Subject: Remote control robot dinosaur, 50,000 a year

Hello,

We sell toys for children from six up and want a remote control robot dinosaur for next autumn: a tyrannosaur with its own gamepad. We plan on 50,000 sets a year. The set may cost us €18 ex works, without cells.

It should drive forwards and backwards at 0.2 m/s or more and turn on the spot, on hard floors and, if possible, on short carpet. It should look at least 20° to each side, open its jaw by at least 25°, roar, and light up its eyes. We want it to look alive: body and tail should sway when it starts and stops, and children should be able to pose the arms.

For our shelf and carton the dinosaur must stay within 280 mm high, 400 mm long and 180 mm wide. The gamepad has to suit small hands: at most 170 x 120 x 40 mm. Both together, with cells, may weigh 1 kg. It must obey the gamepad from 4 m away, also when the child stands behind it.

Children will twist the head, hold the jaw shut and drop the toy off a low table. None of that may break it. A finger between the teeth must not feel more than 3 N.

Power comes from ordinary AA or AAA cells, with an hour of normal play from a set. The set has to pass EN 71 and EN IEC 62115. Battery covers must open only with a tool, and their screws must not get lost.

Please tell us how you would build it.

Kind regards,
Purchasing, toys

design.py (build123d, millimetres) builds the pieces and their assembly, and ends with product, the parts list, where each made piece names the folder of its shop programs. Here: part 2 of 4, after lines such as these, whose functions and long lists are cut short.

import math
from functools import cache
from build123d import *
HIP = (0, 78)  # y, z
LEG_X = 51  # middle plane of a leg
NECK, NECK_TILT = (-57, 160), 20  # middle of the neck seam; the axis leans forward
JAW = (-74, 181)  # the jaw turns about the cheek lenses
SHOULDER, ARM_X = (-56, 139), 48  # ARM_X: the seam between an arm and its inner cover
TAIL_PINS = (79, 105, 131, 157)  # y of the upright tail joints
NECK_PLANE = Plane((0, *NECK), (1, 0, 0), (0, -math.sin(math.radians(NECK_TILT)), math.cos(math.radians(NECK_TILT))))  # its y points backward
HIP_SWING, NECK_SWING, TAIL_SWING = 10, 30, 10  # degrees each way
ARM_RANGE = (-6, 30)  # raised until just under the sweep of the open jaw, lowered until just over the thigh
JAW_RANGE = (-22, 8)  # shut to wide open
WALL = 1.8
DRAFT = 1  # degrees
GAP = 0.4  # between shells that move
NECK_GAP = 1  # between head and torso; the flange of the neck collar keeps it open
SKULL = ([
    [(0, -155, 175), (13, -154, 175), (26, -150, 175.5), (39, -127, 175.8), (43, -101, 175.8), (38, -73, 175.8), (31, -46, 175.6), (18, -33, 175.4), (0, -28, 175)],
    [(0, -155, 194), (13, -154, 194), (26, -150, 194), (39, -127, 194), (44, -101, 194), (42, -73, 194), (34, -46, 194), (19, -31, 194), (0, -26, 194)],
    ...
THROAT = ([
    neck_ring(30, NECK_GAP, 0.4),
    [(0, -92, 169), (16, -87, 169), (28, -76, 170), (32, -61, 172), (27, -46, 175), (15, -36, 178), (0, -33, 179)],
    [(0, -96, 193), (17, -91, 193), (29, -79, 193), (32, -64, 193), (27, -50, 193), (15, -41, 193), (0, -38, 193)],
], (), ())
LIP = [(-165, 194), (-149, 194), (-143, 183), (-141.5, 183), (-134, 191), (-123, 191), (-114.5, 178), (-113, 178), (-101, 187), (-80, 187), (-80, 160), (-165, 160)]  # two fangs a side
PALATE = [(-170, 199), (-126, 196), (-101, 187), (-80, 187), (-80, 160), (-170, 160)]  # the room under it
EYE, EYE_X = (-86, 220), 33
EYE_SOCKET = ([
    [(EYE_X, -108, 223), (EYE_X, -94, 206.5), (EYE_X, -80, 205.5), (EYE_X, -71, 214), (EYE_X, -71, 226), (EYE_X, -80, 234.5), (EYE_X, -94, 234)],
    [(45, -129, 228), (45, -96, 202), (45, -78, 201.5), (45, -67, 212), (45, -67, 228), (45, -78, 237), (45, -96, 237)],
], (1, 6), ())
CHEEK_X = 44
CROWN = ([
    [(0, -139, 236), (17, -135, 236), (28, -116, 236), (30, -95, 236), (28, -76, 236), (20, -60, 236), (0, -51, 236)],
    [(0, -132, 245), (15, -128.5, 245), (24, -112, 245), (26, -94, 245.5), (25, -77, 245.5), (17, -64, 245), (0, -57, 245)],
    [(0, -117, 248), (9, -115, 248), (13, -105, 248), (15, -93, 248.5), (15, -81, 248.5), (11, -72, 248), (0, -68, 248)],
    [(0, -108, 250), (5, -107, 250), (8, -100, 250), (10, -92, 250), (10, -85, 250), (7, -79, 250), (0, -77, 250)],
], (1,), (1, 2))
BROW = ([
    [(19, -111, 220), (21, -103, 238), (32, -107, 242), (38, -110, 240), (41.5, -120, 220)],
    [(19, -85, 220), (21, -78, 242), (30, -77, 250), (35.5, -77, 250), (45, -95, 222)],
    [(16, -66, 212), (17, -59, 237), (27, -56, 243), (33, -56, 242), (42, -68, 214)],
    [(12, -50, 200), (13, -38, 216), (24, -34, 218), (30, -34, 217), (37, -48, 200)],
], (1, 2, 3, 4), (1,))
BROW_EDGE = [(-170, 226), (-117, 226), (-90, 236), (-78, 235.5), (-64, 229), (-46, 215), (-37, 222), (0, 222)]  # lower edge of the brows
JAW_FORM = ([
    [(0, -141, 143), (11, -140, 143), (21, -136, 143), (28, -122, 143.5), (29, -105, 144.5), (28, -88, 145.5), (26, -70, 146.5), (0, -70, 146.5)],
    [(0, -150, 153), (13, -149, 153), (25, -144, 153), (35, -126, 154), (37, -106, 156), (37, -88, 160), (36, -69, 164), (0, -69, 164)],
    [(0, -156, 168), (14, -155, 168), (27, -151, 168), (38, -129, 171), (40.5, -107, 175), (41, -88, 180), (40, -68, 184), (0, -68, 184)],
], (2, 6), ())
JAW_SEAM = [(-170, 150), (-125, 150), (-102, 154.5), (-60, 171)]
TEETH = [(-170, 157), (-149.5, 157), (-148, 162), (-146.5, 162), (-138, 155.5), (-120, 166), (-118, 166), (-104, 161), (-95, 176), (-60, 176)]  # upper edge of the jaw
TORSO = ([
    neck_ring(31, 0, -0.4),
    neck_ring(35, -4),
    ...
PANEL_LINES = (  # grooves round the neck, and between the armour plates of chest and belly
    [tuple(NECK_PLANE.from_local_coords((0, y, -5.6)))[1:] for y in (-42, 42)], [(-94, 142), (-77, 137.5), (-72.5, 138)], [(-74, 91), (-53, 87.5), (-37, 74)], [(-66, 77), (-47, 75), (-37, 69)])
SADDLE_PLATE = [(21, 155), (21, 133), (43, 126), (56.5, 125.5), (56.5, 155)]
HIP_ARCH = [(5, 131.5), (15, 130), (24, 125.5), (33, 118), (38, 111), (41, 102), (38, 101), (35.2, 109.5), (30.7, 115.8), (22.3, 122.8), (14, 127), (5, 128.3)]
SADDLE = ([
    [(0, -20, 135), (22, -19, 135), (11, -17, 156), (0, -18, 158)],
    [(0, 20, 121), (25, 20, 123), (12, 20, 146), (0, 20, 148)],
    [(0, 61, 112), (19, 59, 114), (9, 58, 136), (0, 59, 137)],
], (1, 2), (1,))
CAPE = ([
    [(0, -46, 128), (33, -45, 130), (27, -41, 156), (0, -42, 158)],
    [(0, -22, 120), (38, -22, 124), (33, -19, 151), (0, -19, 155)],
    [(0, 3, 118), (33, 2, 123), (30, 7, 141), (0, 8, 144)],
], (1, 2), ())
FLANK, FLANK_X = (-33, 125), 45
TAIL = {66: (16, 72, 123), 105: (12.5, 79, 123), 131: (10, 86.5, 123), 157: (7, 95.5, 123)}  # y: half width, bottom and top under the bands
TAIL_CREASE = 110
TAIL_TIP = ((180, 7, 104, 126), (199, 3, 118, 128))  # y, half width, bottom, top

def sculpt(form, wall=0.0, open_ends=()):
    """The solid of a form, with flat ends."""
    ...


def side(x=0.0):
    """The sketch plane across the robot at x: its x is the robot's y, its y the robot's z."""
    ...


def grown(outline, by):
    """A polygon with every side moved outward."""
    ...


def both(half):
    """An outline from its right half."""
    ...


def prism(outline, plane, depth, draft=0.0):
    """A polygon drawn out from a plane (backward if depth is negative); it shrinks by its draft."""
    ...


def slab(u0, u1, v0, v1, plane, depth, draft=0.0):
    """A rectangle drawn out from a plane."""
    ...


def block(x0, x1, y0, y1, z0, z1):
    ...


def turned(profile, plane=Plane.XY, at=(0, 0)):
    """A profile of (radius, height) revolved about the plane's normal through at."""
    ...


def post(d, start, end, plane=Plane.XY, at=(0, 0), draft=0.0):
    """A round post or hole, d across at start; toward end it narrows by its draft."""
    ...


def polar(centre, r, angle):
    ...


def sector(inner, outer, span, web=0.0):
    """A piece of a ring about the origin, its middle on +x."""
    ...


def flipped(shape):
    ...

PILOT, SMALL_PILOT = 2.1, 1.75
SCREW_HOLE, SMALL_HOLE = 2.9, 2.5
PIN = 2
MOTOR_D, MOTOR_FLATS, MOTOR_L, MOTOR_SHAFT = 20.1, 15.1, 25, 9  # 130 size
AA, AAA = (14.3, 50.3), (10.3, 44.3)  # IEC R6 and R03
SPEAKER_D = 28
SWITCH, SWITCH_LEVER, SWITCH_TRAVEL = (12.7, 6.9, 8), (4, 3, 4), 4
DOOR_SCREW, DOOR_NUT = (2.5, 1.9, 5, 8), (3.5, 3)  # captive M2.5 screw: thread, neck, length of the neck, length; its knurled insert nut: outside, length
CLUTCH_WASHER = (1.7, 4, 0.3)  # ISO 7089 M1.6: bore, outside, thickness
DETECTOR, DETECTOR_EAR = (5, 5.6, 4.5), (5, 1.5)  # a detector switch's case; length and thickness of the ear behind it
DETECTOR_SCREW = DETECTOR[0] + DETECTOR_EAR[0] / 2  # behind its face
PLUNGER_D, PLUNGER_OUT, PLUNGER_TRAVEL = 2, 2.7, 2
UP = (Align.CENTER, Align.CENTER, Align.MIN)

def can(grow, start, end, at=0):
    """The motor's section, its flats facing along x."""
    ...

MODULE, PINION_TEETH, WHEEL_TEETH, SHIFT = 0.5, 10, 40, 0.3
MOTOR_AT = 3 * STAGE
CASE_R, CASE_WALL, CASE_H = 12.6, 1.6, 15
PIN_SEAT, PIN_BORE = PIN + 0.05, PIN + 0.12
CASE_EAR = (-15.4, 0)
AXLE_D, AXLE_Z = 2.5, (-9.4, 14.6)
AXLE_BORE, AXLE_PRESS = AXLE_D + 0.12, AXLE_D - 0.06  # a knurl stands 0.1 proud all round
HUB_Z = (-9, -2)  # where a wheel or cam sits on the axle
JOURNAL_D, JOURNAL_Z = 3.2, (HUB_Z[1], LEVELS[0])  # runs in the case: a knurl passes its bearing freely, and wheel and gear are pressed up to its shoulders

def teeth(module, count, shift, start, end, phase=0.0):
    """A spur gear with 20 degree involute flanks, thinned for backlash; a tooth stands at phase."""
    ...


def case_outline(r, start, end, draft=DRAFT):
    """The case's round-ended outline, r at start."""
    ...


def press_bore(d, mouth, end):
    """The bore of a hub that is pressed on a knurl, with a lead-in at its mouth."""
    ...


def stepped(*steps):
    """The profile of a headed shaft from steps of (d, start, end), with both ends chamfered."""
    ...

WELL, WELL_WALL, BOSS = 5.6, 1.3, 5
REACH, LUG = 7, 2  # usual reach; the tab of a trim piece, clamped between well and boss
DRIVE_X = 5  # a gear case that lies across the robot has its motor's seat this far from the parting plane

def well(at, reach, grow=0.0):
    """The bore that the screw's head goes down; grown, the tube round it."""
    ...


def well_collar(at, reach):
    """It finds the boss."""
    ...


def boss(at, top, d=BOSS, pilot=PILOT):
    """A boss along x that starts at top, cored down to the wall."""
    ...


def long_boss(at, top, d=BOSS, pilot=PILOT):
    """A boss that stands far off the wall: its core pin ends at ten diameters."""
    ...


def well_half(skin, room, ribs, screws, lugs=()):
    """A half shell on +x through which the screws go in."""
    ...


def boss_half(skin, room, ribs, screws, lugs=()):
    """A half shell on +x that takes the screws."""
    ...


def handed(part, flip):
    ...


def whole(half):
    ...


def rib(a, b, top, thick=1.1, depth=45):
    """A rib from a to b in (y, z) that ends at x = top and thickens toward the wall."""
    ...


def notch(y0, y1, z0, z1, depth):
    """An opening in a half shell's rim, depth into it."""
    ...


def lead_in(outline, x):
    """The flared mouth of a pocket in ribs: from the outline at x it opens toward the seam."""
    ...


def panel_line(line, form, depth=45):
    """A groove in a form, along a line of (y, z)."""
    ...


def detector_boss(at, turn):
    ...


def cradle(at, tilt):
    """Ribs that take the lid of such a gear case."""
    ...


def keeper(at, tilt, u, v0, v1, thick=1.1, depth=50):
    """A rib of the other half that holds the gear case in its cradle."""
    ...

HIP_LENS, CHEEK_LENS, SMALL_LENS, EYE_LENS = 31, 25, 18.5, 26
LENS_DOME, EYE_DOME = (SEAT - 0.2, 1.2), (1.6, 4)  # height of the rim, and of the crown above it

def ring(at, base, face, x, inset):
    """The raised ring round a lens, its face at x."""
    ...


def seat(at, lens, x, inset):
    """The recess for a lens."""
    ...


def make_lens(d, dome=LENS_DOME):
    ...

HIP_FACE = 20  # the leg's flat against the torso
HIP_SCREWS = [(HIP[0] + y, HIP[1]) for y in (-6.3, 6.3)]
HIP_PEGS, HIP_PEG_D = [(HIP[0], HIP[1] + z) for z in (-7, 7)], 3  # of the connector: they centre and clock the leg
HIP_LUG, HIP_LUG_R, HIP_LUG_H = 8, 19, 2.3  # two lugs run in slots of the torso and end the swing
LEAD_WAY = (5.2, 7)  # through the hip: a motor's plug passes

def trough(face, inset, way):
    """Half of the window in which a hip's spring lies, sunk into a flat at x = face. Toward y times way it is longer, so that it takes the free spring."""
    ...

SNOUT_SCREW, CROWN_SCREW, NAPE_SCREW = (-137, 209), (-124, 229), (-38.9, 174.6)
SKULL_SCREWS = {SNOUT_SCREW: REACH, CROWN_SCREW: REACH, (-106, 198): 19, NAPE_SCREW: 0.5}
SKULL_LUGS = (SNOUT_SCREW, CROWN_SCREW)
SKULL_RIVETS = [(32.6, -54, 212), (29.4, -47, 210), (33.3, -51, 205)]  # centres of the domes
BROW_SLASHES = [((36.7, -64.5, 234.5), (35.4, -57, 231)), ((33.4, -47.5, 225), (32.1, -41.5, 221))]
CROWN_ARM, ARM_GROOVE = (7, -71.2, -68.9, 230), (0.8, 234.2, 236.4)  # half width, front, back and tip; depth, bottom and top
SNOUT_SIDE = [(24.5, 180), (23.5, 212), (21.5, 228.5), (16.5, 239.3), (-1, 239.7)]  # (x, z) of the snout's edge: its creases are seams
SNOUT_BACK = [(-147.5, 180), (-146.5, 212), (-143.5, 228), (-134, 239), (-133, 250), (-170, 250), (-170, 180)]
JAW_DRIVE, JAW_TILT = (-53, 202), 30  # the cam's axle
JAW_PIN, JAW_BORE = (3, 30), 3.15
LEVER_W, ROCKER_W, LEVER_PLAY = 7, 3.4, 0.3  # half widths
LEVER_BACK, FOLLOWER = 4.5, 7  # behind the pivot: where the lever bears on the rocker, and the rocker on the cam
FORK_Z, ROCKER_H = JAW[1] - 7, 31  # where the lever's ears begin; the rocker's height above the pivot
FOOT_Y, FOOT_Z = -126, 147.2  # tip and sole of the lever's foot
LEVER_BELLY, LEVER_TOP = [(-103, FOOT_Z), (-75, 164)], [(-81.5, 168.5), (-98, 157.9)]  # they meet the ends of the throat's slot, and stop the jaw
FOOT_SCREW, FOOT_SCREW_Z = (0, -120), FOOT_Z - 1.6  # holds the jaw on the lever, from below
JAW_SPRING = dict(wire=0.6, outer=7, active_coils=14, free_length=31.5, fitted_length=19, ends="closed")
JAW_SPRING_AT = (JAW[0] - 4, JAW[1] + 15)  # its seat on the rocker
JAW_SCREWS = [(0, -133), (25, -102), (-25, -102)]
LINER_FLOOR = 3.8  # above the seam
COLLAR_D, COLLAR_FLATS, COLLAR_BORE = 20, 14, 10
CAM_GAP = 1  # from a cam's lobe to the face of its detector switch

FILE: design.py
NECK_LUG = (3, 20, 27)  # half width, and from where to where behind the neck's axis: it runs in a notch of the torso and ends the swing


def cam_reach(angle):
    """From the cam's axle to the rocker's face, with the jaw opened by angle."""
    return (JAW_DRIVE[0] - JAW[0]) * math.cos(math.radians(angle)) + (JAW_DRIVE[1] - JAW[1]) * math.sin(math.radians(angle)) - FOLLOWER


CAM_R, CAM_THROW = ((cam_reach(JAW_RANGE[1]) + way * cam_reach(JAW_RANGE[0])) / 2 for way in (1, -1))
CAM_ANGLE = math.degrees(math.acos((cam_reach(0) - CAM_R) / CAM_THROW))  # of its lobe from straight ahead
JAW_DETECTOR = (polar(JAW_DRIVE, CAM_R + CAM_THROW + CAM_GAP, 90), 270)  # over the cam, which closes it once a turn: the controller counts bites and ends the last one shut


def jaw_plunger_in():
    off = math.radians(90 - CAM_ANGLE)
    nose = CAM_THROW * math.cos(off) + math.sqrt((CAM_R + PLUNGER_D / 2) ** 2 - (CAM_THROW * math.sin(off)) ** 2)
    return max(nose - PLUNGER_D / 2 - (CAM_R + CAM_THROW + CAM_GAP - PLUNGER_OUT), 0)


def under(line, low=0):
    """The polygon below a line of (y, z)."""
    return [*line, (line[-1][0], low), (line[0][0], low)]


def across(outline):
    return prism(outline, side(-70), 140)


def lip_cut(outline=LIP):
    return prism(outline, side(45), -46, 0.8)


def mouth(inset):
    """The room behind the lip, under the palate."""
    return sculpt(SKULL, inset) & prism([(y, z - 0.9) for y, z in (*PALATE[:2], (-102, 187.4), (-102, 160), PALATE[-1])], side(45), -46, -0.6)


@cache
def skull_body(inset=0.0):
    """The left half of the head, solid."""
    with BuildPart() as skull:
        add(sculpt(SKULL, inset))
        add(lip_cut(grown(PALATE if inset else LIP, inset)), mode=Mode.SUBTRACT)
        if not inset:
            add(mouth(WALL), mode=Mode.SUBTRACT)
        add([sculpt(THROAT, inset), ring(JAW, 35, 30.5, CHEEK_X, inset)])
        add([sculpt(EYE_SOCKET, -inset), seat(JAW, CHEEK_LENS, CHEEK_X, inset)], mode=Mode.SUBTRACT)
        if not inset:
            add(NECK_PLANE * slab(*NECK_LUG[1:], 0.1 - WALL, NECK_GAP + 0.6, side(), NECK_LUG[0], DRAFT))
            add(turned([(EYE_LENS / 2 + 0.1, EYE_X - 0.5), (EYE_LENS / 2 + 1.3, EYE_X - 0.5), (EYE_LENS / 2 + 1.1, EYE_X + 1.4), (EYE_LENS / 2 + 0.15, EYE_X + 1.4)], side(), EYE))  # bezel
            add([Pos(at) * Solid.make_sphere(2.5) for at in SKULL_RIVETS])
    return skull.part


def snout_room(play=0.0):
    edge = [(x - play, z - play) for x, z in SNOUT_SIDE]
    return prism([*edge, (-1, 180)], Plane.XZ.offset(120), 60) & prism(grown(SNOUT_BACK, -play), side(26), -28, -DRAFT)


def skull_notches():
    """Openings in the rim: for the snout, the jaw's lever, the crown's arm and the neck collar."""
    swung = lambda line, angle: [Vector(JAW) + (Vector(p) - Vector(JAW)).rotate(Axis.Z, angle) for p in line]
    (low, high), (near, far) = swung(LEVER_BELLY, JAW_RANGE[1]), swung(LEVER_TOP, JAW_RANGE[0])
    slot = [(near + far * 2) / 3, near, (low + high * 2) / 3, (low * 3 + high) / 4, (-98, 150)]
    wide, front, back, _ = CROWN_ARM
    return [snout_room(), prism(slot, side(LEVER_W + GAP), -LEVER_W - 2, -0.6), notch(front - 0.8, back + 0.3, 239, 244, wide + 0.5),
            NECK_PLANE * notch(-COLLAR_FLATS / 2 - 0.05, COLLAR_FLATS / 2 + 0.05, -1, NECK_GAP + 3, COLLAR_D / 2 + 0.2)]


def crown_slot():
    return notch(CROWN_SCREW[0] - 5.3, CROWN_SCREW[0] + 5.3, 238, 244, REACH + LUG + 0.3)


def skull_ribs():
    """What both halves carry: the bearing of the jaw's pin with its webs, the seat of its spring, and the lip that holds the crown's arm."""
    y, z = JAW_SPRING_AT[0] - JAW_SPRING["fitted_length"], JAW_SPRING_AT[1]
    start, end, r = LEVER_W + LEVER_PLAY, JAW_PIN[1] / 2 + 0.3, JAW_BORE / 2
    bearing = turned([(r + 0.3, start), (3, start), (3.4, 45), (0.95, 45), (1.25, end), (r - 0.04, end), (r + 0.04, start + 0.3)], side(), JAW)
    webs = [rib(polar(JAW, 2.4, turn), polar(JAW, reach, turn), start + 0.5) for turn, reach in ((180, 22), (270, 26))]
    back, (deep, low, high) = CROWN_ARM[2], ARM_GROOVE
    hook = [(0.1 - deep, low + 0.1), (3.6, low + 0.1), (3.6, 243), (2, 243), (2, high - 0.3), (0.1, high - 0.3), (0.1 - deep, low + 1.1)]
    lip = prism([(back + u, v) for u, v in hook], side(-1), 36, -0.55)
    return [bearing, lip, *webs, rib((y - 0.7, 186), (y - 0.7, z + 4.7), -1, 1.4), *(rib((y - 0.5, z + up), (y + 1.4, z + up), top) for up, top in ((-4.2, -1), (0, 3.7), (4.2, -1)))]


def neck_web(screw, start, end, top, thick, shift=0.0):
    """A rib along the neck's axis that ties a screw's boss or well to the floor of the head, or to the roof of the torso."""
    y = NECK_PLANE.to_local_coords(Vector(0, *screw)).Y + shift
    return NECK_PLANE * rib((y, start), (y, end), top, thick)


def skull_half(half, notches):
    with BuildPart() as skull:
        add(half)
        add([*notches, post(3, EYE_X - 4, EYE_X + 1, side(), EYE)], mode=Mode.SUBTRACT)  # the eye's lamp is glued in
    return skull.part


def make_left_skull():
    keepers = [(22, 4.5, 10.5), (MOTOR_AT + 11.6, -3, 3)]
    ribs = [keeper(JAW_DRIVE, JAW_TILT, u, v0, v1) for u, v0, v1 in keepers] + [neck_web(NAPE_SCREW, 2, 5.6, 1.7, 2)]
    (y, z), cheek = JAW_DETECTOR[0], DETECTOR[1] / 2 + 0.65  # the cheek keeps the switch from turning
    ribs += [*detector_boss(*JAW_DETECTOR), rib((y + cheek, z), (y + cheek, z + DETECTOR_SCREW + 1), -1), rib((y + 1.5, z + DETECTOR_SCREW), (y + cheek, z + DETECTOR_SCREW), DETECTOR[2] / 2, 1.6)]
    with BuildPart() as skull:
        add(skull_half(boss_half(skull_body(), skull_body(WALL), skull_ribs() + ribs, SKULL_SCREWS, SKULL_LUGS), [*skull_notches(), crown_slot()]))
        add([keeper(JAW_DRIVE, JAW_TILT, *k, depth=DRIVE_X - 0.03) for k in keepers])
    return skull.part


def make_right_skull():
    ribs = cradle(JAW_DRIVE, JAW_TILT) + [neck_web(NAPE_SCREW, 2, 8.1, -1, 13, 3.3)]
    return handed(skull_half(well_half(skull_body(), skull_body(WALL), skull_ribs() + ribs, SKULL_SCREWS, SKULL_LUGS), skull_notches()), True)


def tab(at, plane, root, width=10):
    """The tab of a trim piece, drawn along the plane's normal from its tip 5 beyond the screw at at, back to its root."""
    return slab(REACH + 0.05, REACH + LUG - 0.05, *(at + way * width / 2 for way in (-1, 1)), plane, root, -0.6)


def make_snout():
    y, z = SNOUT_SCREW
    with BuildPart() as snout:
        add(whole((sculpt(SKULL) - sculpt(SKULL, WALL) - lip_cut()) & snout_room(0.06)))
        add([rib & whole(sculpt(SKULL, WALL / 2)) for rib in (tab(z, Plane.XZ.offset(-y - 5), 25), slab(-21, 21, 197.6, 199.2, Plane.XZ.offset(147.4), 10, -DRAFT))])  # tab, and the front of the palate
        add(post(SCREW_HOLE, 0, 12, side(), SNOUT_SCREW), mode=Mode.SUBTRACT)
    return snout.part


@cache
def crown_body(inset=0.0):
    return whole(sculpt(CROWN, inset, (0,)) + sculpt(BROW, inset))


def crown_seat():
    """What the crown rests on, and what lies below its brows."""
    return [whole(sculpt(SKULL, -0.06)), across(under(BROW_EDGE, 150))]


def crown_tab():
    return tab(CROWN_SCREW[0], Plane.XY.offset(CROWN_SCREW[1] - 5), 24)


def crown_arm():
    wide, front, back, tip = CROWN_ARM
    ramp = across([(back - 1.2, tip - 0.5), (back + 0.5, tip - 0.5), (back + 0.5, ARM_GROOVE[1] - 0.5)])
    return slab(-wide, wide, front, back, Plane.XY.offset(tip), 20, -0.55) - ramp


def arm_groove(out=1):
    """The groove in the crown's arm, and out behind it."""
    deep, low, high = ARM_GROOVE
    return block(-CROWN_ARM[0] - 0.5, CROWN_ARM[0] + 0.5, CROWN_ARM[2] - deep, CROWN_ARM[2] + out, low, high)


def brow_slashes():
    return [prism([(x0 - 0.6, y0), (x1 - 0.6, y1), (x1 + 4, y1), (x0 + 4, y0)], Plane.XY.offset(z1), 9) - across(under([(y0 - 1, z0), (y1 + 1, z1)], 200)) for (x0, y0, z0), (x1, y1, z1) in BROW_SLASHES]


def make_crown():
    with BuildPart() as crown:
        add(crown_body())
        add([crown_body(1.6), *crown_seat()], mode=Mode.SUBTRACT)
        add([tongue - (block(-20, 20, -140, -60, 243, 260) - crown_body(0.8)) for tongue in (crown_tab(), crown_arm())])
        add([post(SCREW_HOLE, 0, 12, side(), CROWN_SCREW), arm_groove(), *brow_slashes(), *map(flipped, brow_slashes())], mode=Mode.SUBTRACT)
    return crown.part


def seam_height(y):
    (y0, z0), (y1, z1) = next(pair for pair in zip(JAW_SEAM, JAW_SEAM[1:]) if y < pair[1][0])
    return z0 + (z1 - z0) * (y - y0) / (y1 - y0)


def below_seam(by=0.0):
    return across(under([(y, z + by) for y, z in JAW_SEAM], 100))


def jaw_back():
    """What the jaw keeps clear of: the throat, and the cheek rings."""
    return [post(74, 130, 190, at=(0, -62), draft=-DRAFT), post(38, -70, 70, side(), JAW), across([(-79, 120), (-81, 190), (-50, 190), (-50, 120)])]


@cache
def jaw_body(inset=0.0):
    return whole(sculpt(JAW_FORM, inset, (-1,)))


def jaw_well(at, grow=0.0):
    return post(4.8 + 2 * grow, seam_height(at[1]) + LINER_FLOOR - 2.2 - 1.2 * grow, seam_height(at[1]) + LINER_FLOOR + 3 * (not grow) - 0.1 * bool(grow), at=at, draft=-DRAFT)


def make_jaw():
    bosses = [post(4.6, seam_height(y) + LINER_FLOOR - 3.64, 140, at=(x, y), draft=-DRAFT) for x, y in JAW_SCREWS]
    top, sole, heel = Plane.XY.offset(156), Plane.XY.offset(FOOT_Z), LEVER_BELLY[0][0]
    rails = [slab(*sorted(way * (LEVER_W + x) for x in (0.2, 1.3)), -150, -95, top, -16, -0.6) for way in (1, -1)]  # the lever's foot slides in between them
    beams = [slab(*sorted(way * x for x in (LEVER_W + 0.7, 40)), heel - 4.6, heel - 3.4, top, -16, -0.6) for way in (1, -1)]
    bed = [slab(-LEVER_W - 0.7, LEVER_W + 0.7, heel - 4.7, heel - 3.3, sole, -6, -DRAFT), post(7.4, FOOT_Z, 140, at=FOOT_SCREW, draft=-DRAFT)]
    with BuildPart() as jaw:
        add(jaw_body() & below_seam())
        add(jaw_body(WALL).cut(*rails, *beams, *bed), mode=Mode.SUBTRACT)
        add([b & jaw_body(WALL / 2) for b in bosses])
        add(jaw_back(), mode=Mode.SUBTRACT)
        add([post(SMALL_PILOT + 0.1, 160, 144.6 + 1.4 * bool(x), at=(x, y), draft=0.6) for x, y in JAW_SCREWS], mode=Mode.SUBTRACT)
        add([post(4.7, FOOT_SCREW_Z, 140, at=FOOT_SCREW, draft=-DRAFT), post(SMALL_HOLE, 140, FOOT_Z, at=FOOT_SCREW)], mode=Mode.SUBTRACT)
    return jaw.part


def make_jaw_liner():
    recess = prism([(x * way, y) for way in (1, -1) for x, y in ((10, -144.5), (21, -140.5), (30.5, -123), (32.5, -103), (34, -75))[::way]], Plane.XY.offset(140), 30)
    with BuildPart() as liner:
        add(jaw_body() & across(under(TEETH, 100)))
        add([jaw_body(WALL) - below_seam(LINER_FLOOR), below_seam(), recess & below_seam(LINER_FLOOR - WALL)], mode=Mode.SUBTRACT)
        add([jaw_well(at, 1.2) for at in JAW_SCREWS])
        add(jaw_back(), mode=Mode.SUBTRACT)
        add([jaw_well(at) for at in JAW_SCREWS] + [post(SMALL_HOLE, 140, 170, at=at) for at in JAW_SCREWS], mode=Mode.SUBTRACT)
    return liner.part


def lever_fork():
    """The room for the rocker between the lever's ears."""
    return slab(-ROCKER_W - LEVER_PLAY, ROCKER_W + LEVER_PLAY, JAW[0] - 9, JAW[0] + 7, Plane.XY.offset(FORK_Z), 40, -0.6)


def make_jaw_lever():
    """An I-beam that lies under the liner and rises inside the throat."""
    (y, z), back = JAW, LEVER_BACK
    instep = lambda at: (at, seam_height(at) + LINER_FLOOR - WALL - 0.15)
    beam = [*LEVER_TOP, instep(JAW_SEAM[2][0]), instep(FOOT_Y), (FOOT_Y, FOOT_Z), *LEVER_BELLY, (y + back, FORK_Z - 4)]
    ear = [(y + back, z + 2), (y + 2, z + back), (y - 2, z + back), (y - back, z + 2)]
    web = [(y + back, FORK_Z), (y - 6, FORK_Z)]
    with BuildPart() as half:
        add(prism(beam + ear, side(), LEVER_W, 0.6))
        add(prism(grown(beam + web, -1.5), side(LEVER_W), 1.2 - LEVER_W, 0.6) - post(4.6, 140, 160, at=FOOT_SCREW), mode=Mode.SUBTRACT)
        add(post(JAW_BORE, ROCKER_W, LEVER_W, side(), JAW, -0.6), mode=Mode.SUBTRACT)
    with BuildPart() as lever:
        add(whole(half.part))
        add([lever_fork(), post(SMALL_PILOT, FOOT_Z, FOOT_Z + 7, at=FOOT_SCREW)], mode=Mode.SUBTRACT)
    return lever.part


def make_jaw_rocker():
    (y, z), (seat_y, seat_z) = JAW, JAW_SPRING_AT
    arm = [(y + FOLLOWER, z + ROCKER_H), (y + 1, z + ROCKER_H), (seat_y, seat_z + 4)]
    finger = [(y + LEVER_BACK, z - 4.3), (y + LEVER_BACK, FORK_Z - 4), (y + FOLLOWER, FORK_Z - 4)]  # carries the lever
    with BuildPart() as half:
        add(prism([*arm, (seat_y, z - 2), (y - 1.5, z - 4.3), *finger], side(), ROCKER_W, 0.6))
        add(prism(grown([*arm, (seat_y, z + 2.5), (y + FOLLOWER, z + 2.5)], -1.5), side(ROCKER_W), 0.9 - ROCKER_W, DRAFT), mode=Mode.SUBTRACT)
        add(slab(seat_y - 3, seat_y + 0.5, seat_z - 2.55, seat_z + 2.55, side(), 1.1, 2))  # peg of the spring
        add(post(JAW_BORE, 0, ROCKER_W, side(), JAW, -0.6), mode=Mode.SUBTRACT)
    with BuildPart() as rocker:
        add(whole(half.part))
    return rocker.part


def make_jaw_cam():
    start, end = HUB_Z
    with BuildPart() as cam:
        add(post(2 * CAM_R, end, start, at=(CAM_THROW, 0)))
        add(post(2 * CAM_R - 3.2, start, end - 1.8, at=(CAM_THROW, 0), draft=DRAFT), mode=Mode.SUBTRACT)
        add(post(6.4, end, start, draft=DRAFT))
        add(press_bore(AXLE_PRESS, end, start), mode=Mode.SUBTRACT)
    return cam.part


def make_eye_lens():
    return make_lens(EYE_LENS, EYE_DOME)

# ---------------------------------------------------------------- neck drive, along the neck's axis from its seam
NECK_MODULE, NECK_TEETH, CLUTCH_TEETH = 1, 32, 10
CLUTCH_AT = NECK_MODULE * (NECK_TEETH + CLUTCH_TEETH) / 2  # behind the neck's axis
NECK_GEAR_Z, NECK_WALL_Z, NECK_CASE_Z = (-17.2, -12.2), -12, -38
COLLAR_FLANGE = 26  # rests on the torso's roof and carries the head; the gear, under the lower bearing, keeps it from tilting
COLLAR_WAIST = (NECK_GAP, NECK_GAP + WALL + 0.2)  # the skull's floor lies between the flange and two lips, on two flats
# A lobe on the collar's right side closes a detector switch: its edge marks straight ahead, and the controller ends each turn short of the stops
LOBE_R, LOBE_Z, LOBE_H, LOBE_RAMP = 12, -7.7, 4, 30
NECK_DETECTOR = (tuple(NECK_PLANE.from_local_coords((0, -LOBE_R - CAM_GAP, LOBE_Z)))[1:], NECK_TILT)
LOBE_EDGE = (COLLAR_D / 2 + LOBE_R) / 2  # radius of the ramp's middle
NECK_PLUNGER_IN = LOBE_EDGE + PLUNGER_D / 2 * (1 / math.cos(math.radians(LOBE_RAMP)) - 1) - (LOBE_R + CAM_GAP - PLUNGER_OUT)
CLUTCH_Z = (16.3, 20.3, 26.3)  # hub, pinion and spring begin here, along the gear case's axis
CLUTCH_SPRING = dict(wire=0.5, outer=4, active_coils=6, free_length=10.2, fitted_length=6.6, ends="closed")
DOG_H, DOG_RAMP = 0.65, 30
CLUTCH_HEAD = CLUTCH_Z[2] + CLUTCH_SPRING["fitted_length"]
STAKE_Z, SPIGOT_D, STAKE = CLUTCH_HEAD + CLUTCH_WASHER[2], 1.6, (2.4, 0.6)  # the spring's washer is staked down onto the shaft's last shoulder; the head, across and high
# The shaft narrows toward its top: each hub passes only what is thinner than its bore, and is pressed up to a shoulder
CLUTCH_STEPS = [(JOURNAL_D, 0.3, JOURNAL_Z[1]), (AXLE_D, JOURNAL_Z[1], CLUTCH_Z[0]), (PIN, CLUTCH_Z[0], CLUTCH_HEAD)]
# A bracket, screwed into the left torso, holds the gear motor and closes the lower bearing before the torso is shut
BRACKET_X, BRACKET_SCREWS = 17.4, {(-22.5, -17.5): 3, (22, -43): 14}
BRACKET = [(-27, -22), (-27, -15), (-25, -13), (-15.5, -13), (-13.5, -10.4), (13.5, -10.4), (26.7, -38), (26.7, -47.6), (17, -47.6), (-13, -41)]
BRACKET_RIBS, LOWER_BEARING_Z = (-10, 14), NECK_WALL_Z + 0.75
NECK_CASE = Plane(NECK_PLANE.from_local_coords((0, CLUTCH_AT, NECK_CASE_Z)), -NECK_PLANE.y_dir, NECK_PLANE.z_dir)


def collar_grooves(depth=3.5):
    return [block(-12, 12, way * COLLAR_FLATS / 2, way * (COLLAR_FLATS / 2 + depth), *COLLAR_WAIST) for way in (1, -1)]


def collar_lobe():
    ramp = [(x, x * math.tan(math.radians(LOBE_RAMP)) - LOBE_EDGE) for x in (-8.5, 4)]
    return post(2 * LOBE_R, LOBE_Z - LOBE_H / 2, LOBE_Z + LOBE_H / 2) & prism([*ramp, (4, 0), (-8.7, 0)], Plane.XY, -12)


def make_neck_collar():
    (low, high), r = NECK_GEAR_Z, COLLAR_D / 2
    with BuildPart() as collar:
        add(teeth(NECK_MODULE, NECK_TEETH, -SHIFT, low, high, 90))
        add([post(COLLAR_D, high, COLLAR_WAIST[1] + 2), post(COLLAR_FLANGE, 0.05, NECK_GAP), collar_lobe()])
        add(collar_grooves(), mode=Mode.SUBTRACT)
        add(turned([(0, low), (12.4, low), (12.3, high - 2), (r - 1.8, high - 2), (r - 2, -3.5), (COLLAR_BORE / 2, -1.5), (COLLAR_BORE / 2 - 0.1, 6), (0, 6)]), mode=Mode.SUBTRACT)  # the head's leads pass through
    return collar.part


def dogs(z, play=0.0):
    """Two crossed ridges with shallow flanks: they slip when the head is forced."""
    foot, top, long = 0.15 + play + (DOG_H + 0.1) / math.tan(math.radians(DOG_RAMP)), 0.15 + play, 3.4 + 5 * play
    return [Rot(0, 0, angle) * prism([(-foot, z - 0.1), (foot, z - 0.1), (top, z + DOG_H), (-top, z + DOG_H)], Plane.XZ.offset(-long), 2 * long) for angle in (0, 90)]


def make_clutch_hub():
    with BuildPart() as hub:
        add(post(8, CLUTCH_Z[1], CLUTCH_Z[1] - 1.6, draft=DRAFT))
        add(post(6, CLUTCH_Z[1] - 1, CLUTCH_Z[0], draft=DRAFT))
        add(dogs(CLUTCH_Z[1]))
        add(press_bore(PIN - 0.06, CLUTCH_Z[0], CLUTCH_Z[2]), mode=Mode.SUBTRACT)
    return hub.part


def make_clutch_pinion():
    with BuildPart() as pinion:
        add(teeth(NECK_MODULE, CLUTCH_TEETH, SHIFT, *CLUTCH_Z[1:], 180 / CLUTCH_TEETH))
        add([*dogs(CLUTCH_Z[1], 0.02), post(PIN_BORE, 0, 30)], mode=Mode.SUBTRACT)
    return pinion.part


def make_clutch_shaft():
    with BuildPart() as shaft:
        add(turned(stepped(*CLUTCH_STEPS, (SPIGOT_D, CLUTCH_HEAD, STAKE_Z), (STAKE[0], STAKE_Z, STAKE_Z + STAKE[1]))))
    return shaft.part


def case_section(play):
    """The neck's gear case, seen from the side."""
    front, back, low, high = CLUTCH_AT - MOTOR_AT - CASE_R, CLUTCH_AT + CASE_R, NECK_CASE_Z, NECK_CASE_Z + CASE_H
    return grown([(front, low), (back, low), (back, high), (front, high)], play)


def neck_bore():
    """Both bearings of the collar."""
    return post(COLLAR_D + 0.2, NECK_WALL_Z - 1, 1)


def make_neck_bracket():
    """In the neck's frame."""
    back, r = BRACKET_X + WALL, COLLAR_D / 2
    ribs = [rib((y, NECK_CASE_Z - 2.6), (y, NECK_CASE_Z + CASE_H + 2.6), CASE_R - 2, 1.3, back - CASE_R + 1) - lead_in(case_section(0.03), CASE_R + 0.03) for y in BRACKET_RIBS]
    cap = rib((-r - 3, LOWER_BEARING_Z), (r + 3, LOWER_BEARING_Z), 0, 1.3, back - 1) - neck_bore()
    with BuildPart() as bracket:
        add([prism(BRACKET, side(BRACKET_X), WALL), cap, *ribs])
        for at, reach in BRACKET_SCREWS.items():
            add(well(at, reach, WELL_WALL) & block(-reach, BRACKET_X + 0.5, -60, 60, -60, 0))
            add(well_collar(at, reach))
            add([well(at, reach), post(SCREW_HOLE, -reach, 3 - reach, side(), at)], mode=Mode.SUBTRACT)
        mirror(about=Plane.YZ, mode=Mode.REPLACE)
    return bracket.part


# ---------------------------------------------------------------- tail
BAND, RIM, NOSE, TAIL_WALL = 15, 4, 7, 1.6  # length of a band; from a pin forward to the band's rim, and back to the nose's end
TAIL_PLAY = (1.3, 1.2, 1.1, 1.2)  # between nose and band
# A headed pin goes in from below, its knurl into a pad under the band and its point into the spine, through whose top it shows
TAIL_BORE, TAIL_PAD, TAIL_PAD_W, PIN_HEAD = AXLE_D + 0.2, 1.5, 3.2, (4.5, 0.8)  # in a nose; a pad's height and half width; across and high
TIP_Y = TAIL_PINS[-1] - RIM + BAND - 1.5  # where the soft tip begins


def tail_size(y):
    (y0, a), (y1, b) = next((pair for pair in zip(TAIL.items(), list(TAIL.items())[1:]) if y < pair[1][0]), list(TAIL.items())[-2:])
    return [p + (q - p) * (y - y0) / (y1 - y0) for p, q in zip(a, b)]


def tail_ring(y, half, bottom, top, crease=TAIL_CREASE):
    corner = bottom + 0.45 * half
    return [(0, y, bottom), (0.55 * half, y, bottom + 0.3), (half - 0.03 * (crease - corner), y, corner), (half, y, crease), (0.6 * half, y, top - 0.3), (0, y, top)]


def tail_section(y, grow=0.0, slim=0.0, drop=0.0):
    half, bottom, top = tail_size(y)
    return tail_ring(y, half + grow - slim, bottom - 1.1 * grow, top + grow - drop)


def nose_end(pin, inset=0.0):
    """A blunt cone that ends the nose behind a pin."""
    return turned([(0, 0), (60, 0), (60, pin + NOSE - inset - 4), (1, pin + NOSE - inset), (0, pin + NOSE - inset)], Plane.ZX, (TAIL_CREASE, 0))


def nose_rings(pin):
    return [tail_section(pin - RIM + 1, drop=0.1), tail_section(pin + NOSE + 3, slim=1.6, drop=0.4)]


def nose_pads(pin):
    """Bearing pads above and below a nose."""
    _, bottom, top = tail_size(pin)
    play = TAIL_PLAY[TAIL_PINS.index(pin)]
    return [post(5.6, top - 1.2, top + play - 0.3, at=(0, pin), draft=10), post(5.6, bottom + 1.2, bottom - 0.1, at=(0, pin), draft=10)]


def tail_band(k):
    pin, grow = TAIL_PINS[k], TAIL_PLAY[k] + TAIL_WALL
    return [tail_section(pin - RIM, grow), tail_section(pin - RIM + BAND - 1.5, grow, drop=0.25)]


def band_top(k):
    return tail_size(TAIL_PINS[k])[2] + TAIL_PLAY[k] + TAIL_WALL


def tail_pin_z(k):
    """Under a pin's head, and its point."""
    foot = tail_band(k)[0][0][2] - TAIL_PAD / 2
    return foot, foot + math.floor(2 * (band_top(k) + TAIL_PAD - foot)) / 2

def tail_pads(k):
    """Above and below a band, where its pin bears. The upper one rises to a spine."""
    pin, top, foot = TAIL_PINS[k], band_top(k), tail_pin_z(k)[0]
    rim, plane = pin - RIM, Plane.XZ.offset(RIM - pin)
    keel = prism(both([(TAIL_PAD_W, foot), (TAIL_PAD_W + 0.6, foot + 6)]), plane, -RIM - TAIL_PAD_W, 0.55)
    if k == len(TAIL_PINS) - 1:
        return [keel, prism(both([(TAIL_PAD_W + 0.4, top - 1), (TAIL_PAD_W - 0.3, top + TAIL_PAD + 0.1)]), plane, rim - TIP_Y, 0.55)]
    outline = [(rim, top - 2), (rim, top + TAIL_PAD - 0.4), (rim + 1.5, top + TAIL_PAD), (pin + 2, top + TAIL_PAD), (pin + 8, top + 3.2), (pin + 12, top + 3.2), (pin + 12, top - 2)]
    return [keel, slab(-TAIL_PAD_W, TAIL_PAD_W, rim - 2, pin + 9.3, Plane.XY.offset(top - 1), 4.4, 10) & across(outline)]


def tail_wedge(k):
    """The small spine on a waist."""
    y = TAIL_PINS[k] - RIM + BAND + 2.5
    top = tail_size(y)[2]
    return slab(-2, 2, y, y + 6.5, Plane.XY.offset(top - 1), 4, 10) & across([(y, top - 2), (y, top), (y + 4, top + 2.8), (y + 7, top + 2.8), (y + 7, top - 2)])


def tail_holes(k):
    """The pin's shank slides through the lower one, where its knurl then bites, and is snug in the upper one."""
    at = (0, TAIL_PINS[k])
    return [post(AXLE_D - 0.03, TAIL_CREASE, 170, at=at), post(AXLE_D + 0.05, TAIL_CREASE, 50, at=at)]


def tail_stops(k):
    """Two ribs a side in segment k: they meet the end of the nose before it, and end the swing."""
    pin = TAIL_PINS[k]
    half, bottom, top = tail_size(pin)
    ribs = [slab(half / 2, 20, z - 0.7, z + 0.7, Plane.XZ.offset(-pin), -40, -0.6) for z in ((bottom + top) / 2 - 6, (bottom + top) / 2 + 2)]
    ribs = [r - nose_end(pin).rotate(Axis((0, pin, 0), (0, 0, 1)), TAIL_SWING) for r in ribs]
    return ribs + [flipped(r) for r in ribs]


@cache
def tail_body(k, inset=0.0):
    """Segment k, solid: a band that reaches over the nose before it and, but for the last, a waist that ends in the next nose."""
    if k == len(TAIL_PINS) - 1:
        return whole(sculpt((tail_band(k), (1, 2, 3, 4), ()), inset, (0,)))
    rings = [*tail_band(k), tail_section(TAIL_PINS[k] - RIM + BAND + 1, drop=-0.1), *nose_rings(TAIL_PINS[k + 1])]
    return whole(sculpt((rings, (1, 2, 3, 4), (1, 2, 3)), inset, (0,))) & nose_end(TAIL_PINS[k + 1], inset)


def tip_plug(length, play=0.0):
    outline = both([(0.8, -4), (2, 0), (1.8, 5), (0.8, 8.5)])
    return prism(grown([(x, z + TAIL_CREASE) for x, z in outline], play), Plane.XZ.offset(-TIP_Y), -length, 1.2)


def tip_hollow():
    return tip_plug(24, 0.05) - across([(TIP_Y + 8.5, 90), (TIP_Y + 8.5, 104), (TIP_Y + 24.5, 115), (TIP_Y + 24.5, 90)])


def tail_segment(k):
    with BuildPart() as segment:
        add([tail_body(k), *tail_pads(k)])
        if k < len(TAIL_PINS) - 1:
            add([*nose_pads(TAIL_PINS[k + 1]), tail_wedge(k)])
            add(post(TAIL_BORE, 50, 140, at=(0, TAIL_PINS[k + 1])), mode=Mode.SUBTRACT)
        else:
            add(tip_plug(8))
        add([tail_body(k, TAIL_WALL).cut(*tail_stops(k)), *tail_holes(k)], mode=Mode.SUBTRACT)
    return segment.part


def tail_pin_profile(k):
    (foot, tip), (head, high), r = tail_pin_z(k), PIN_HEAD, AXLE_D / 2
    return [(0, -high), (head / 2 - 0.5, -high), (head / 2, 0.4 - high), (head / 2, 0), (r, 0), (r, tip - foot - 0.6), (r - 0.35, tip - foot), (0, tip - foot)]


def tail_pin(k):
    with BuildPart() as pin:
        add(turned(tail_pin_profile(k)))
    return pin.part


def make_first_tail_segment():
    return tail_segment(0)


def make_second_tail_segment():
    return tail_segment(1)


def make_third_tail_segment():
    return tail_segment(2)


def make_fourth_tail_segment():
    return tail_segment(3)


def make_first_tail_pin():
    return tail_pin(0)


def make_second_tail_pin():
    return tail_pin(1)


def make_third_tail_pin():
    return tail_pin(2)


def make_fourth_tail_pin():
    return tail_pin(3)


def make_tail_tip():
    rings = [tail_band(3)[1], *(tail_ring(y, half, bottom, top, TAIL_CREASE + 0.42 * (y - TIP_Y)) for y, half, bottom, top in TAIL_TIP)]
    with BuildPart() as tip:
        add(whole(sculpt((rings, (1, 2, 3, 4), ()))))
        add(tip_hollow(), mode=Mode.SUBTRACT)
    return tip.part


# ---------------------------------------------------------------- torso
THROAT_SCREW, WITHERS_SCREW = (-81.5, 144.5), (-26.8, 163.2)  # before and behind the neck
TORSO_SCREWS = {THROAT_SCREW: 3, WITHERS_SCREW: 0.5, (-68, 96): 0.5, (8, 137): REACH, (52, 125): 2, (58, 78): 0.5}
TORSO_PAD = [(-14, 61), (20, 61), (26, 70), (26, 86), (16, 104), (-15, 104), (-26, 86), (-26, 70)]
PAD_X = LEG_X - HIP_FACE - 0.5
HIP_D, HIP_FLANGE_X = 22, 25.2  # the connector's journal, and the outer face of its flange
COVER = 1.6  # an arm's inner cover
SHOULDER_X, SOCKET_X, PEG_D = ARM_X - COVER, 41.4, 8  # outer and inner end of the bore for an arm's peg
SHOULDER_SPRING = dict(wire=0.8, outer=10.2, active_coils=3, free_length=9.6, fitted_length=6, ends="closed")  # draws the arm against the shoulder with 6 N
PEG_END = SOCKET_X - SHOULDER_SPRING["fitted_length"]
ARM_LUG, ARM_LUG_H = (7.5, 12, 30), 3  # radii and angle of the two lugs that run in the shoulder's slots; the spring is solid before a pull lifts them out
BELLY_Z = 53
BAY = (14.7, -26.4, 29.6, 29.2)  # inside the battery box: half width, front, back, height
BOX_WALL, BOX_Z = 1.5, BELLY_Z + WALL + 0.25
DOOR, DOOR_TONGUE = (66.5, 29.6), 24
DOOR_Y = BAY[1] - 0.9  # its hooked end
BOX_SCREW, BOX_LUG_X = (20, 90), (14.4, 16)  # holds the battery box in the left half, by a slotted lug on its roof
HUMP = [(-35, 92), (-33, BELLY_Z), (42, BELLY_Z), (44, 92)]
KEEL = [(36, 80), (38, BELLY_Z + 1), (42, BELLY_Z + 1), (68, 67), (69, 80)]
SWITCH_PLANE = Plane((0, 54, 60), (0, 2, 1), (0, 1, -2))  # on the keel's slope, facing out
SPEAKER, SPEAKER_X = (47, 98), 13  # behind a grille in the right flank
BOARD, BOARD_T, BOARD_HOLE = (74, 32), 1.6, 2.4  # main board
BOARD_PLANE = Plane((11, 12.5, 106), (0, -1, 0), (-1, 0, 0))  # its underside, on four bosses of the left half
BOARD_SCREWS = [(u * (BOARD[0] / 2 - 4), v * (BOARD[1] / 2 - 4)) for u in (1, -1) for v in (1, -1)]
WINDOW = [(0, 103), (14, 120), (11, 130), (0, 130.3), (-11, 130), (-14, 120)]  # (x, z) of the chest window
CHEST_LAMP, RECEIVER = (-79.5, 123), (-80.5, 113.5)  # y, z
BACK_RECEIVER = Plane((0, 0, 151.7), (1, 0, 0), (0, 38, -10))  # a second receiver looks up through the saddle, for a player behind, beside or above


@cache
def torso_body(inset=0.0):
    """The left half of the torso, solid."""
    pin = TAIL_PINS[0]
    with BuildPart() as torso:
        add([sculpt(form, inset) for form in (TORSO, SADDLE, CAPE)])
        add(sculpt(([tail_section(64), *nose_rings(pin)], (1, 2, 3, 4), (1,)), inset) & nose_end(pin, inset))
        add([prism(grown(HUMP, -inset), side(), 20 - inset, 0.7), prism(grown(KEEL, -inset), side(), 9 - inset, 0.7)])
        add(prism(grown(TORSO_PAD, -inset), side(PAD_X - inset), inset - 22, -3))
        add([ring(SHOULDER, 29, 27, SHOULDER_X, inset), ring(FLANK, 25, 22.5, FLANK_X, inset)])
        add([seat(FLANK, SMALL_LENS, FLANK_X, inset), trough(PAD_X, inset, -1)], mode=Mode.SUBTRACT)
        if not inset:
            add([sculpt(SADDLE, -0.8) & prism(SADDLE_PLATE, side(), 30, DRAFT), prism(HIP_ARCH, side(15), 11.5, DRAFT)])
            add([panel_line(line, TORSO) for line in PANEL_LINES], mode=Mode.SUBTRACT)
    return torso.part


def window_way(grow, lean=DRAFT):
    return prism(grown(WINDOW, grow), Plane.XZ.offset(72), 30, lean)


def torso_notches():
    """Openings in the rim: neck and its stop, chest window, upper receiver, battery door, switch and tail pin."""
    slot = SWITCH_LEVER[0] + SWITCH_TRAVEL + 1
    wide, inner, outer = NECK_LUG
    start, end = (Vector(wide, r).rotate(Axis.Z, -NECK_SWING) for r in (inner - GAP, outer + 0.6))
    return [
        NECK_PLANE * neck_bore(), prism([(-1, start.Y - 0.3), start, end, (11, outer + GAP), (-1, outer + 0.7)], NECK_PLANE.offset(0.5), -2.8),
        window_way(0.08) - sculpt(TORSO, WALL + 1), BACK_RECEIVER * (post(3.8, -1, 3, Plane.XZ) + block(-2.55, 2.55, 0, 3, -3.55, 3.55)),
        notch(DOOR_Y - 0.2, DOOR_Y + DOOR[0] + 0.2, BELLY_Z - 1, BOX_Z + 0.3, DOOR[1] / 2 + 0.2),
        SWITCH_PLANE * block(-slot / 2, slot / 2, -2, 2, -2.5, 1), post(TAIL_BORE, 50, 140, at=(0, TAIL_PINS[0]))]


def torso_ribs(grip):
    """What both halves carry. Battery box and switch lie in pockets that are straight for grip, and then flare toward the seam."""
    half, front, back, high = BAY
    roof, ends = BOX_Z + high + BOX_WALL + 0.05, (front - BOX_WALL - 0.1, back + BOX_WALL + 0.1)
    box = slab(-half - BOX_WALL - 0.1, half + BOX_WALL + 0.1, *ends, Plane.XY.offset(roof), -40, -0.6)
    mouth = lead_in([(ends[0] - 0.45, roof - 40), (ends[1] + 0.45, roof - 40), (ends[1] + 0.03, roof + 0.03), (ends[0] - 0.03, roof + 0.03)], half + BOX_WALL - grip)
    holders = [r.cut(box, mouth) for r in (rib((-21, 82), (-21, 90), 12), rib((27, 82), (27, 90), 12), rib((front - 4.5, 66), (front, 66), 11), rib((back, 66), (back + 5, 66), 11))]
    long, wide, deep = SWITCH[0] / 2 + 0.05, SWITCH[1] / 2 + 0.05, -WALL - SWITCH[2] - 0.1
    spot = lambda u, w: tuple(SWITCH_PLANE.from_local_coords((u, 0, w)))[1:]
    body = SWITCH_PLANE * block(-long, long, -wide, wide, deep, 0)
    mouth = lead_in(grown([spot(-long, 0), spot(long, 0), spot(long, deep), spot(-long, deep)], 0.02), wide - 0.05 - grip)
    holders += [r.cut(body, mouth) for r in (rib(spot(-8.6, -5.5), spot(8.6, -5.5), 0.5, 1.3), rib(spot(0, -1), spot(0, -11.8), 0.5, 1.3))]
    spokes = [rib(polar(SHOULDER, 5, NECK_TILT + turn), polar(SHOULDER, 13.4, NECK_TILT + turn), SOCKET_X + 0.2, 1.6) for turn in (55, 125, 235, 305)]  # brace the arm's socket
    return holders + spokes + [post(HIP_D + 3.6, HIP_FLANGE_X + 0.25, 40, side(), HIP, -DRAFT), post(PEG_D + 3.4, SOCKET_X, 50, side(), SHOULDER, -DRAFT)]


def neck_seat():
    """In the left half: the cradle of the neck's gear motor, the collar's lower bearing, and the bosses of bracket and detector switch."""
    case = NECK_CASE * (case_outline(CASE_R + 0.08, -0.03, CASE_H + 0.03, 0.0) + block(CASE_EAR[0] - 4, 0, -3.3, 3.3, 0, CASE_H) + can(0.6, -MOTOR_L, 0, MOTOR_AT))
    mouth = NECK_PLANE * lead_in(case_section(0.05), CASE_R - 2.5)
    cradles = [(NECK_PLANE * rib((y, -41), (y, -18.7), 9)).cut(case, mouth) for y in (-21, 10)] + [(NECK_PLANE * rib((a, -30), (b, -30), 5)).cut(case) for a, b in ((-31.5, -21), (10, 36))]
    bosses = [NECK_PLANE * part for at, reach in BRACKET_SCREWS.items() for part in long_boss(at, reach)]
    screw = polar(NECK_DETECTOR[0], -DETECTOR_SCREW, NECK_TILT)  # the switch lies on the bearing's rib, which keeps it from turning
    return [*cradles, *bosses, NECK_PLANE * rib((-40, LOWER_BEARING_Z), (14, LOWER_BEARING_Z), -1, 1.3, 50),
            *detector_boss(*NECK_DETECTOR), neck_web(screw, LOWER_BEARING_Z, LOBE_Z - 1.05, DETECTOR[2] / 2, 3.8)]


def shoulder_sectors(x, depth, swing=0, turn=0, play=0.0):
    """An arm's two lugs, turned from the middle of their slots; with swing and play, the slots."""
    inner, outer, span = ARM_LUG
    shape = sector(inner - play, outer + play, span + swing)
    return [Location(side(x)) * Location((*SHOULDER, 0), NECK_TILT + turn + half) * Solid.extrude(shape, (0, 0, depth)) for half in (0, 180)]


def stop_slots():
    """The slots in which the lugs of a leg and an arm run."""
    play = 0.2
    swing = HIP_SWING - math.degrees(play / HIP_LUG_R)
    with BuildSketch(side(PAD_X - WALL - 0.3)) as slots:
        for turn in (0, 180):
            with BuildLine():
                arc = CenterArc(HIP, HIP_LUG_R, turn - swing, 2 * swing)
            SlotArc(arc, HIP_LUG + 2 * play)
    return [Solid.extrude(slot, (3, 0, 0)) for slot in slots.sketch.faces()] + shoulder_sectors(SHOULDER_X - WALL - 0.2, 3, ARM_RANGE[1] - ARM_RANGE[0], play=0.3)


def torso_half(half):
    with BuildPart() as torso:
        add(half)
        add([pad & block(0, 10, 60, 100, 50, 140) for pad in nose_pads(TAIL_PINS[0])])
        add([post(HIP_D + 0.25, HIP_FLANGE_X, PAD_X + 1, side(), HIP, -0.6), post(PEG_D + 0.25, SOCKET_X - 1, 50, side(), SHOULDER, -0.6), *stop_slots()], mode=Mode.SUBTRACT)
        add(torso_notches(), mode=Mode.SUBTRACT)
    return torso.part


def make_left_torso():
    bosses = [boss((y, z), x, 4.4, SMALL_PILOT) for x, y, z in map(BOARD_PLANE.from_local_coords, BOARD_SCREWS)]
    bosses += [boss(BOX_SCREW, BOX_LUG_X[1], 4.4, SMALL_PILOT), neck_web(WITHERS_SCREW, -5.5, -1, 1.7, 2)]
    cheeks = [BACK_RECEIVER * rib((-3, z), (2.6, z), -1, depth=16) for z in (-4.15, 4.15)]  # the upper receiver is glued between them
    return torso_half(boss_half(torso_body(), torso_body(WALL), torso_ribs(2) + neck_seat() + bosses + cheeks, TORSO_SCREWS))


def make_right_torso():
    r = SPEAKER_D / 2
    seat_ring = turned([(r + 0.1, SPEAKER_X - 1.4), (r + 1.3, SPEAKER_X - 1.4), (r + 1.7, 35), (r - 1.4, 35), (r - 1, SPEAKER_X), (r + 0.05, SPEAKER_X)], side(), SPEAKER)
    webs = [neck_web(THROAT_SCREW, NECK_WALL_Z + 1, -1, -1, 19, -5), neck_web(WITHERS_SCREW, -8, -1, -1, 9, 3)]
    webs += [NECK_PLANE * rib((y, z), (14, z), BRACKET_X + WALL + 0.05, 1.3) for y, z in ((-24, LOWER_BEARING_Z), (-14, NECK_CASE_Z + 1))]  # they back the neck's bracket
    holes = [SPEAKER] + [polar(SPEAKER, radius, angle) for radius, step in ((4.6, 60), (9.2, 30)) for angle in range(0, 360, step)]
    with BuildPart() as torso:
        add(torso_half(well_half(torso_body(), torso_body(WALL), torso_ribs(0) + [seat_ring, *webs], TORSO_SCREWS)))
        add([post(2.6, SPEAKER_X, 28, side(), at) for at in holes], mode=Mode.SUBTRACT)  # grille
        mirror(about=Plane.YZ, mode=Mode.REPLACE)
    return torso.part


@cache
def chest(inset):
    return whole(sculpt(TORSO, inset))


def make_chest_window():
    (lamp_y, lamp_z), (y, z) = CHEST_LAMP, RECEIVER
    sockets = [post(5.6, -lamp_y + 1, 95, Plane.XZ, (0, lamp_z), -DRAFT), slab(-3.7, 3.7, z - 4.7, z + 4.7, Plane.XZ.offset(-y - 2), 15, -DRAFT)]
    bores = [post(3.14, -lamp_y + 1, 95, Plane.XZ, (0, lamp_z), 0.7), slab(-1.9, 1.9, z - 3, z + 3, Plane.XZ.offset(-y), 15, DRAFT)]
    with BuildPart() as window:
        add([chest(-0.4) & window_way(0), chest(WALL + 0.2) & window_way(1.3)])  # pane and flange
        add([room.cut(*sockets) for room in (chest(WALL + 1.4), chest(1.2) & window_way(-1.4))], mode=Mode.SUBTRACT)
        add([*(bore & chest(1.2) for bore in bores), block(-2.58, 2.58, y, -70, z - 3.58, z + 3.58)], mode=Mode.SUBTRACT)
    return window.part


def make_receiver():
    """Its lens looks toward -y from y = 0."""
    with BuildPart() as receiver:
        add(post(3.6, 0, 2, Plane.XZ))
        fillet(receiver.edges().group_by(Axis.Y)[0], 1.7)  # lens
        add(block(-2.5, 2.5, 0, 3, -3.5, 3.5))
        add([block(x - 0.25, x + 0.25, 3, 5, -3.2, -2.8) for x in (-2, 0, 2)])  # leads, bent back
    return receiver.part


def make_hip_connector():
    """Along z, as far from the robot's middle as it lies."""
    r, face, flange = HIP_D / 2, LEG_X - HIP_FACE, HIP_FLANGE_X - WALL
    with BuildPart() as connector:
        add(turned([(0, face), (r - 0.4, face), (r - 0.05, face - 0.4), (r, HIP_FLANGE_X), (r + 3, HIP_FLANGE_X), (r + 3, flange), (r - 1.6, flange), (r - 1.8, face - WALL), (0, face - WALL)]))
        add([turned([(0, face), (HIP_PEG_D / 2, face), (HIP_PEG_D / 2, face + 1.2), (HIP_PEG_D / 2 - 0.4, face + 1.7), (0, face + 1.7)], at=(0, z - HIP[1])) for _, z in HIP_PEGS])
        Box(*LEAD_WAY, 40, align=UP, mode=Mode.SUBTRACT)
        add([post(SCREW_HOLE, 0, 40, at=(y - HIP[0], 0)) for y, _ in HIP_SCREWS], mode=Mode.SUBTRACT)
    return connector.part


# ---------------------------------------------------------------- battery bays
PLATE, PIP = 0.8, 0.6  # contact plates, with their embossed edges
AA_PITCH, AAA_PITCH = AA[0] + 0.2, AAA[0] + 0.2
CATCH_D, CATCH_H, CATCH_AT = 2, 0.5, -0.22  # a link plate's sprung catch, which snaps into a window of the wall; its place along the plate, in pitches
DOOR_T, DOOR_LEDGE, DOOR_BOSS, DOOR_SEAT = 1.6, WALL + 0.2, 3.55, 2.1  # from a door's outside: its inner face, its tongue, the top of its boss, the seat of its screw
DOOR_SCREW_X, DOOR_TILT = DOOR[0] - 4.2, 15  # from the hooked end; it swings so far before the tongue is drawn out
NUT_Z = DOOR_SEAT + DOOR_SCREW[2]  # the screw leaves the nut before its thread meets the door, which then keeps it
NUT_BOSS = NUT_Z + DOOR_NUT[1] + 0.5  # its top, with the lead-in above the nut
RIBBON_T, RIBBON_W = 0.15, 8


def contact_seats(half, floor, depth, ends):
    """The frames that hold contact plates against a bay's end walls, and the pockets in them.
    A pip lies behind its frame, so that the flat end of a reversed cell makes no contact.
    The bay is open toward -z. ends: {y of a wall: [(x, half width, z of the stop) of each plate]}."""
    frames, pockets = [], []
    for wall, plates in ends.items():
        span = lambda a, b: sorted(wall - math.copysign(1, wall) * v for v in (a, b))
        frames.append(slab(-half - 0.7, half + 0.7, *span(-0.7, PLATE + 1.15), Plane.XY.offset(floor + 0.1), -depth, 0.6))
        for x, wide, stop in plates:
            pockets += [slab(x - wide - 0.05, x + wide + 0.05, *span(0, PLATE + 0.05), Plane.XY.offset(stop + 0.05), -stop, -0.6), slab(x - wide + 1.2, x + wide - 1.2, *span(0.4, 3), Plane.XY.offset(stop + 0.05), -stop, -0.6)]
    return frames, pockets


def tag_slots(pitch, wall, start, end):
    return [block(x - 1.5, x + 1.5, wall - PLATE - 0.05, wall, start, end) for x in (-pitch / 2, pitch / 2)]


def catch_window(x, wall, z, top):
    """The window for a catch at x, z in the end wall at y = wall; it is open toward the bay's floor."""
    r = CATCH_D / 2 + 0.05
    return slab(x - r - 0.1, x + r + 0.1, *sorted((wall, wall + math.copysign(1.9, wall))), Plane.XY.offset(z - r), top - z + r, -0.55)


def nut_boss(at):
    """Measured from the door's outside."""
    return post(8, DOOR_BOSS, NUT_BOSS, at=at, draft=DRAFT)


def nut_seat(at):
    """The nut is set hot, from inside: its knurl holds against the driver's push, and the screw draws it onto the floor of its seat."""
    return [post(DOOR_SCREW[0] + 0.3, DOOR_BOSS - 1, NUT_Z, at=at), Pos(*at) * press_bore(DOOR_NUT[0], NUT_BOSS, NUT_Z)]


def box_notches():
    """In the rim, for the door's tongue and boss, and for the ribbon."""
    half, front, back, _ = BAY
    return [block(-DOOR_TONGUE / 2 - 0.3, DOOR_TONGUE / 2 + 0.3, front - 3, front + 0.2, 0, 1.9), block(-4.3, 4.3, back - 0.2, back + 11, 0, DOOR_BOSS + BELLY_Z - BOX_Z),
            block(-half - 3, -half, -RIBBON_W / 2 - 0.5, RIBBON_W / 2 + 0.5, 0, 0.5)]


def box_windows():
    _, front, back, high = BAY
    catch, top = CATCH_AT * AA_PITCH, high + BOX_WALL + 1
    return [*(catch_window(way * AA_PITCH / 2, front, high / 2 + way * catch, top) for way in (1, -1)), catch_window(catch, back, (high - AA_PITCH) / 2, top)]


def make_battery_box():
    """Open downward, its rim on z = 0; four AA cells lie along y, two by two."""
    half, front, back, high = BAY
    roof, screw, plate, door = Plane.XY.offset(high), (0, DOOR_Y + DOOR_SCREW_X), 0.4 * AA[0], Pos(0, 0, BELLY_Z - BOX_Z)
    upper = [(way * AA_PITCH / 2, plate, (high + AA_PITCH) / 2 + plate) for way in (1, -1)]
    frames, pockets = contact_seats(half, high, high - 3, {front: upper, back: [*upper, (0, AA_PITCH / 2 + plate, (high - AA_PITCH) / 2 + plate)]})
    y, z = BOX_SCREW[0], BOX_SCREW[1] - BOX_Z
    lug = slab(*BOX_LUG_X, y - 4, y + 4, roof.offset(0.5), z + 2 - high, 0.55) - post(SMALL_HOLE, 10, 20, side(), (y, z)) - block(10, 20, y - SMALL_HOLE / 2, y + SMALL_HOLE / 2, z, z + 4)
    with BuildPart() as box:
        add(slab(-half - BOX_WALL, half + BOX_WALL, front - BOX_WALL, back + BOX_WALL, roof.offset(BOX_WALL), -high - BOX_WALL, -0.6))
        add(slab(-half, half, front, back, roof, -high, -0.6), mode=Mode.SUBTRACT)
        add([*frames, lug, door * nut_boss(screw), door * slab(-3.6, 3.6, back + 0.8, screw[1], Plane.XY.offset(DOOR_BOSS), NUT_Z + 1 - DOOR_BOSS, DRAFT)])
        add([*pockets, *tag_slots(AA_PITCH, back, high - 2, high + 3), *box_notches(), *box_windows(), *(door * cut for cut in nut_seat(screw))], mode=Mode.SUBTRACT)
    return box.part
